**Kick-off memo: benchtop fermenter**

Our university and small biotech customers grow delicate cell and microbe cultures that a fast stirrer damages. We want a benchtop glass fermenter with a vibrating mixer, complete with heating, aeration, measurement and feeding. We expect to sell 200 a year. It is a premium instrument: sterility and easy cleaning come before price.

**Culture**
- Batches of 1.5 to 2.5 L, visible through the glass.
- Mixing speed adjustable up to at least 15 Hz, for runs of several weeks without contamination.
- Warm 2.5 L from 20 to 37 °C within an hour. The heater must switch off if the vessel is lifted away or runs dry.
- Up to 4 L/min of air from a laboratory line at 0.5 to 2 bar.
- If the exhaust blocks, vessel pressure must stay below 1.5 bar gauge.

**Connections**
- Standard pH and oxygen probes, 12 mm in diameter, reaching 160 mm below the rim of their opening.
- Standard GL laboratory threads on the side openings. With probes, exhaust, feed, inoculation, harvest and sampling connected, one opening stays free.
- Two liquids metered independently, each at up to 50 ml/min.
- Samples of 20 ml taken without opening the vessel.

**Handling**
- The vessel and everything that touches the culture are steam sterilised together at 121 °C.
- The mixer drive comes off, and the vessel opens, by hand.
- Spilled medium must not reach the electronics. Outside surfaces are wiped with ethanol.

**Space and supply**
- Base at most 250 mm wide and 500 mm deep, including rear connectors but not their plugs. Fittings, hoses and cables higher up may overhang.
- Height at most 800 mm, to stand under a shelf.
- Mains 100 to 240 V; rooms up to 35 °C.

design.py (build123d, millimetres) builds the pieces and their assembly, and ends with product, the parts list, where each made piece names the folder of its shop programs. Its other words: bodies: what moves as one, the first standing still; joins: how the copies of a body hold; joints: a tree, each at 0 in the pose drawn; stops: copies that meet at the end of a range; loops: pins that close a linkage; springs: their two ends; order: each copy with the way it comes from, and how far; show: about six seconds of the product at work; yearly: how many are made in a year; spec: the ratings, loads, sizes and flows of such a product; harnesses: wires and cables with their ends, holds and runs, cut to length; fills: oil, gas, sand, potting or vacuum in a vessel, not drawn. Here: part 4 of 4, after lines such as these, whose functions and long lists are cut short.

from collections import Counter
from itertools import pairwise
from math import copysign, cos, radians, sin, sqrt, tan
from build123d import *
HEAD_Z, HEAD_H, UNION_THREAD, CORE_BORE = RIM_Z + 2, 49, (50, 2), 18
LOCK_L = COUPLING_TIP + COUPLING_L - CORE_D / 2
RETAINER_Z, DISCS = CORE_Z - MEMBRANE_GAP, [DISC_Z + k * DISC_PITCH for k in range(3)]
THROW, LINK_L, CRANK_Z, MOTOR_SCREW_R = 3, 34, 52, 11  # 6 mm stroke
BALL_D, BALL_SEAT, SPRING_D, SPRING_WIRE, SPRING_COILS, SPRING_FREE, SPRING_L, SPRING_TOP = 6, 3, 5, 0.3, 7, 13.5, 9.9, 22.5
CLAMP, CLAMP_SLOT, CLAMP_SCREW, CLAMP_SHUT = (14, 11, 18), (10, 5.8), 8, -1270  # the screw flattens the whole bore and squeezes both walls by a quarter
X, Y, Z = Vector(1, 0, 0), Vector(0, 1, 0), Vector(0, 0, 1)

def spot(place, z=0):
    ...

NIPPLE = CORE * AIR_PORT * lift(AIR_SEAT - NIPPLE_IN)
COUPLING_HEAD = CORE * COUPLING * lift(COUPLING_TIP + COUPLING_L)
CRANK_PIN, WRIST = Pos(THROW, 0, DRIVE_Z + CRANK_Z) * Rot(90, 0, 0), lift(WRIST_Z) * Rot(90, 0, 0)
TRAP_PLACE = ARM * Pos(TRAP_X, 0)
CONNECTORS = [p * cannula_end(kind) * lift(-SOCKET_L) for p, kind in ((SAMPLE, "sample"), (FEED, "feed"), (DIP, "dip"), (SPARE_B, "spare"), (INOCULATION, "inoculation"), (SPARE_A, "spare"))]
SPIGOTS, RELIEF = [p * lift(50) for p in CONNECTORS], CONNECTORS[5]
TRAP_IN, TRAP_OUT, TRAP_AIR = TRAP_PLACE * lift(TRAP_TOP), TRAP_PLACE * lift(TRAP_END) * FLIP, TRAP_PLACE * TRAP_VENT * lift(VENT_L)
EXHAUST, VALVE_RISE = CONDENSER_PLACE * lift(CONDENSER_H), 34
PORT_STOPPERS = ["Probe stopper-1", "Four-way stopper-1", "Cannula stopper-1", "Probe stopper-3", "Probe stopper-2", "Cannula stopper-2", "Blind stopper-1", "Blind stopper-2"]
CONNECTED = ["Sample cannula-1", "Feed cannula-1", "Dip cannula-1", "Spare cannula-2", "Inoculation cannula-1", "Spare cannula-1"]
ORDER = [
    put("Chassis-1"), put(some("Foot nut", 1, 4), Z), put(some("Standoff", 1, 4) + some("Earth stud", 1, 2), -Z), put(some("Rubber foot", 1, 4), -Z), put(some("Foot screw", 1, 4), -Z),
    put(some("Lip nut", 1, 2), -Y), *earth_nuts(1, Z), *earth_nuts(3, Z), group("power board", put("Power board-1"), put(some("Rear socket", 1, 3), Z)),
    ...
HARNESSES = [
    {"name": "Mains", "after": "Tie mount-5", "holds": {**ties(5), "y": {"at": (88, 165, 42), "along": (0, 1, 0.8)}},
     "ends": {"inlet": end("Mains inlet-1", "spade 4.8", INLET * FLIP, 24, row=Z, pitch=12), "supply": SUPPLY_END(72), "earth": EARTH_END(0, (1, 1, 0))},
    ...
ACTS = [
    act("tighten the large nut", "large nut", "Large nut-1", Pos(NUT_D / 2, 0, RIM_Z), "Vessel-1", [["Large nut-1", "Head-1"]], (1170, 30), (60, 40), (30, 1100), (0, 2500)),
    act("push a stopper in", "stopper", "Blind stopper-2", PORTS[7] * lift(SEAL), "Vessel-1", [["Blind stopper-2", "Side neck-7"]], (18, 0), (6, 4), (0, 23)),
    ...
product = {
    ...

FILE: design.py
    "loops": [{"between": ["link", "mixer"], "at": spot(WRIST), "axis": Y}],

    "springs": [{"copy": "Membrane-1", "from": ["frame", (0, 0, HEAD_Z)], "to": ["mixer", (0, 0, RETAINER_Z)]},  # a diaphragm that flexes between them
                {"copy": "Coupling spring-1", "from": ["mixer", spot(COUPLING_HEAD, -LOCK_L)], "to": ["coupling screw", spot(COUPLING_HEAD)]},
                {"copy": "Relief spring-1", "from": ["frame", spot(RELIEF, 24 + SPRING_TOP)], "to": ["relief", spot(RELIEF, 24 + SPRING_TOP - SPRING_L)]}],
    "order": ORDER, "harnesses": HARNESSES,
    "show": [{"move": {"clamp 1": CLAMP_SHUT, "clamp 3": CLAMP_SHUT}, "seconds": 1}, {"light": True, "seconds": 0.5},
             {"move": {"crank": 2880, "rotor 1": -720, "rotor 2": -720}, "seconds": 4.5, "steady": True}],
    "fills": [{"in": "Vessel-1", "of": "water", "litres": 2.6}],
    "spec": {
        "size": [None, None, 685], "volts": 230, "watts": 240, "hot": {"Heating coil-1": 870}, "range_c": [4, 121], "bar": 0.5, "meets": ["water", "ethanol", "autoclave"],
        "mates": [["Side neck-7", "GL25 neck"], ["Side cap-7", "GL25 cap"], ["Large neck-1", "GL32 neck"], ["Large cap-1", "GL32 cap"], ["Bottle-1", "GL45 neck"],
                  ["Bottle cap-1", "GL45 cap"], ["Rear bar-1", "rod 12"], ["Luer hub-1", "luer female"]],
        "wetted": ["Vessel-1", "Membrane-1", "Retainer-1", "Shaft-1", "Disc-1", "Sparger-1", "Harvest cannula-1", "Connector body-1", "Sampling trap-1", "Condenser-1",
                   "Bottle-1", "Sample hose-1", "Feed tube-1", "Connector seal-1", "Relief body-1", "Relief ball-1", *CONNECTED, *PORT_STOPPERS],
        "loads": [{"in": "Vessel-1", "bar": 0.5}],
        "work": [{"drive": "crank", "by": "motor", "out": "mixer", "travel": 2 * THROW, "newtons": 25, "rated": 130}],  # drag and back pressure at mid-stroke, 20 Hz
        "flows": [{"of": "air", "bar": 0.1, "in": spot(NIPPLE, 33), "out": spot(EXHAUST, -2)},  # 0.1 bar in work, 0.5 bar with the exhaust blocked
                  {"of": "air", "bar": 0.5, "in": spot(RELIEF, 20), "out": spot(RELIEF, 47.5), "open": {"relief": 2}, "shut": {"relief": 0}},
                  {"of": "water", "bar": 0.1, "in": spot(CONNECTORS[0], 45), "out": spot(TRAP_IN, 3), "open": {"clamp 1": 0}, "shut": {"clamp 1": CLAMP_SHUT}, "bore": 2},
                  {"of": "water", "bar": 0.1, "in": spot(TRAP_PLACE), "out": spot(TRAP_OUT, 85), "open": {"clamp 3": 0}, "shut": {"clamp 3": CLAMP_SHUT}, "bore": 2}],
        "acts": ACTS},
}
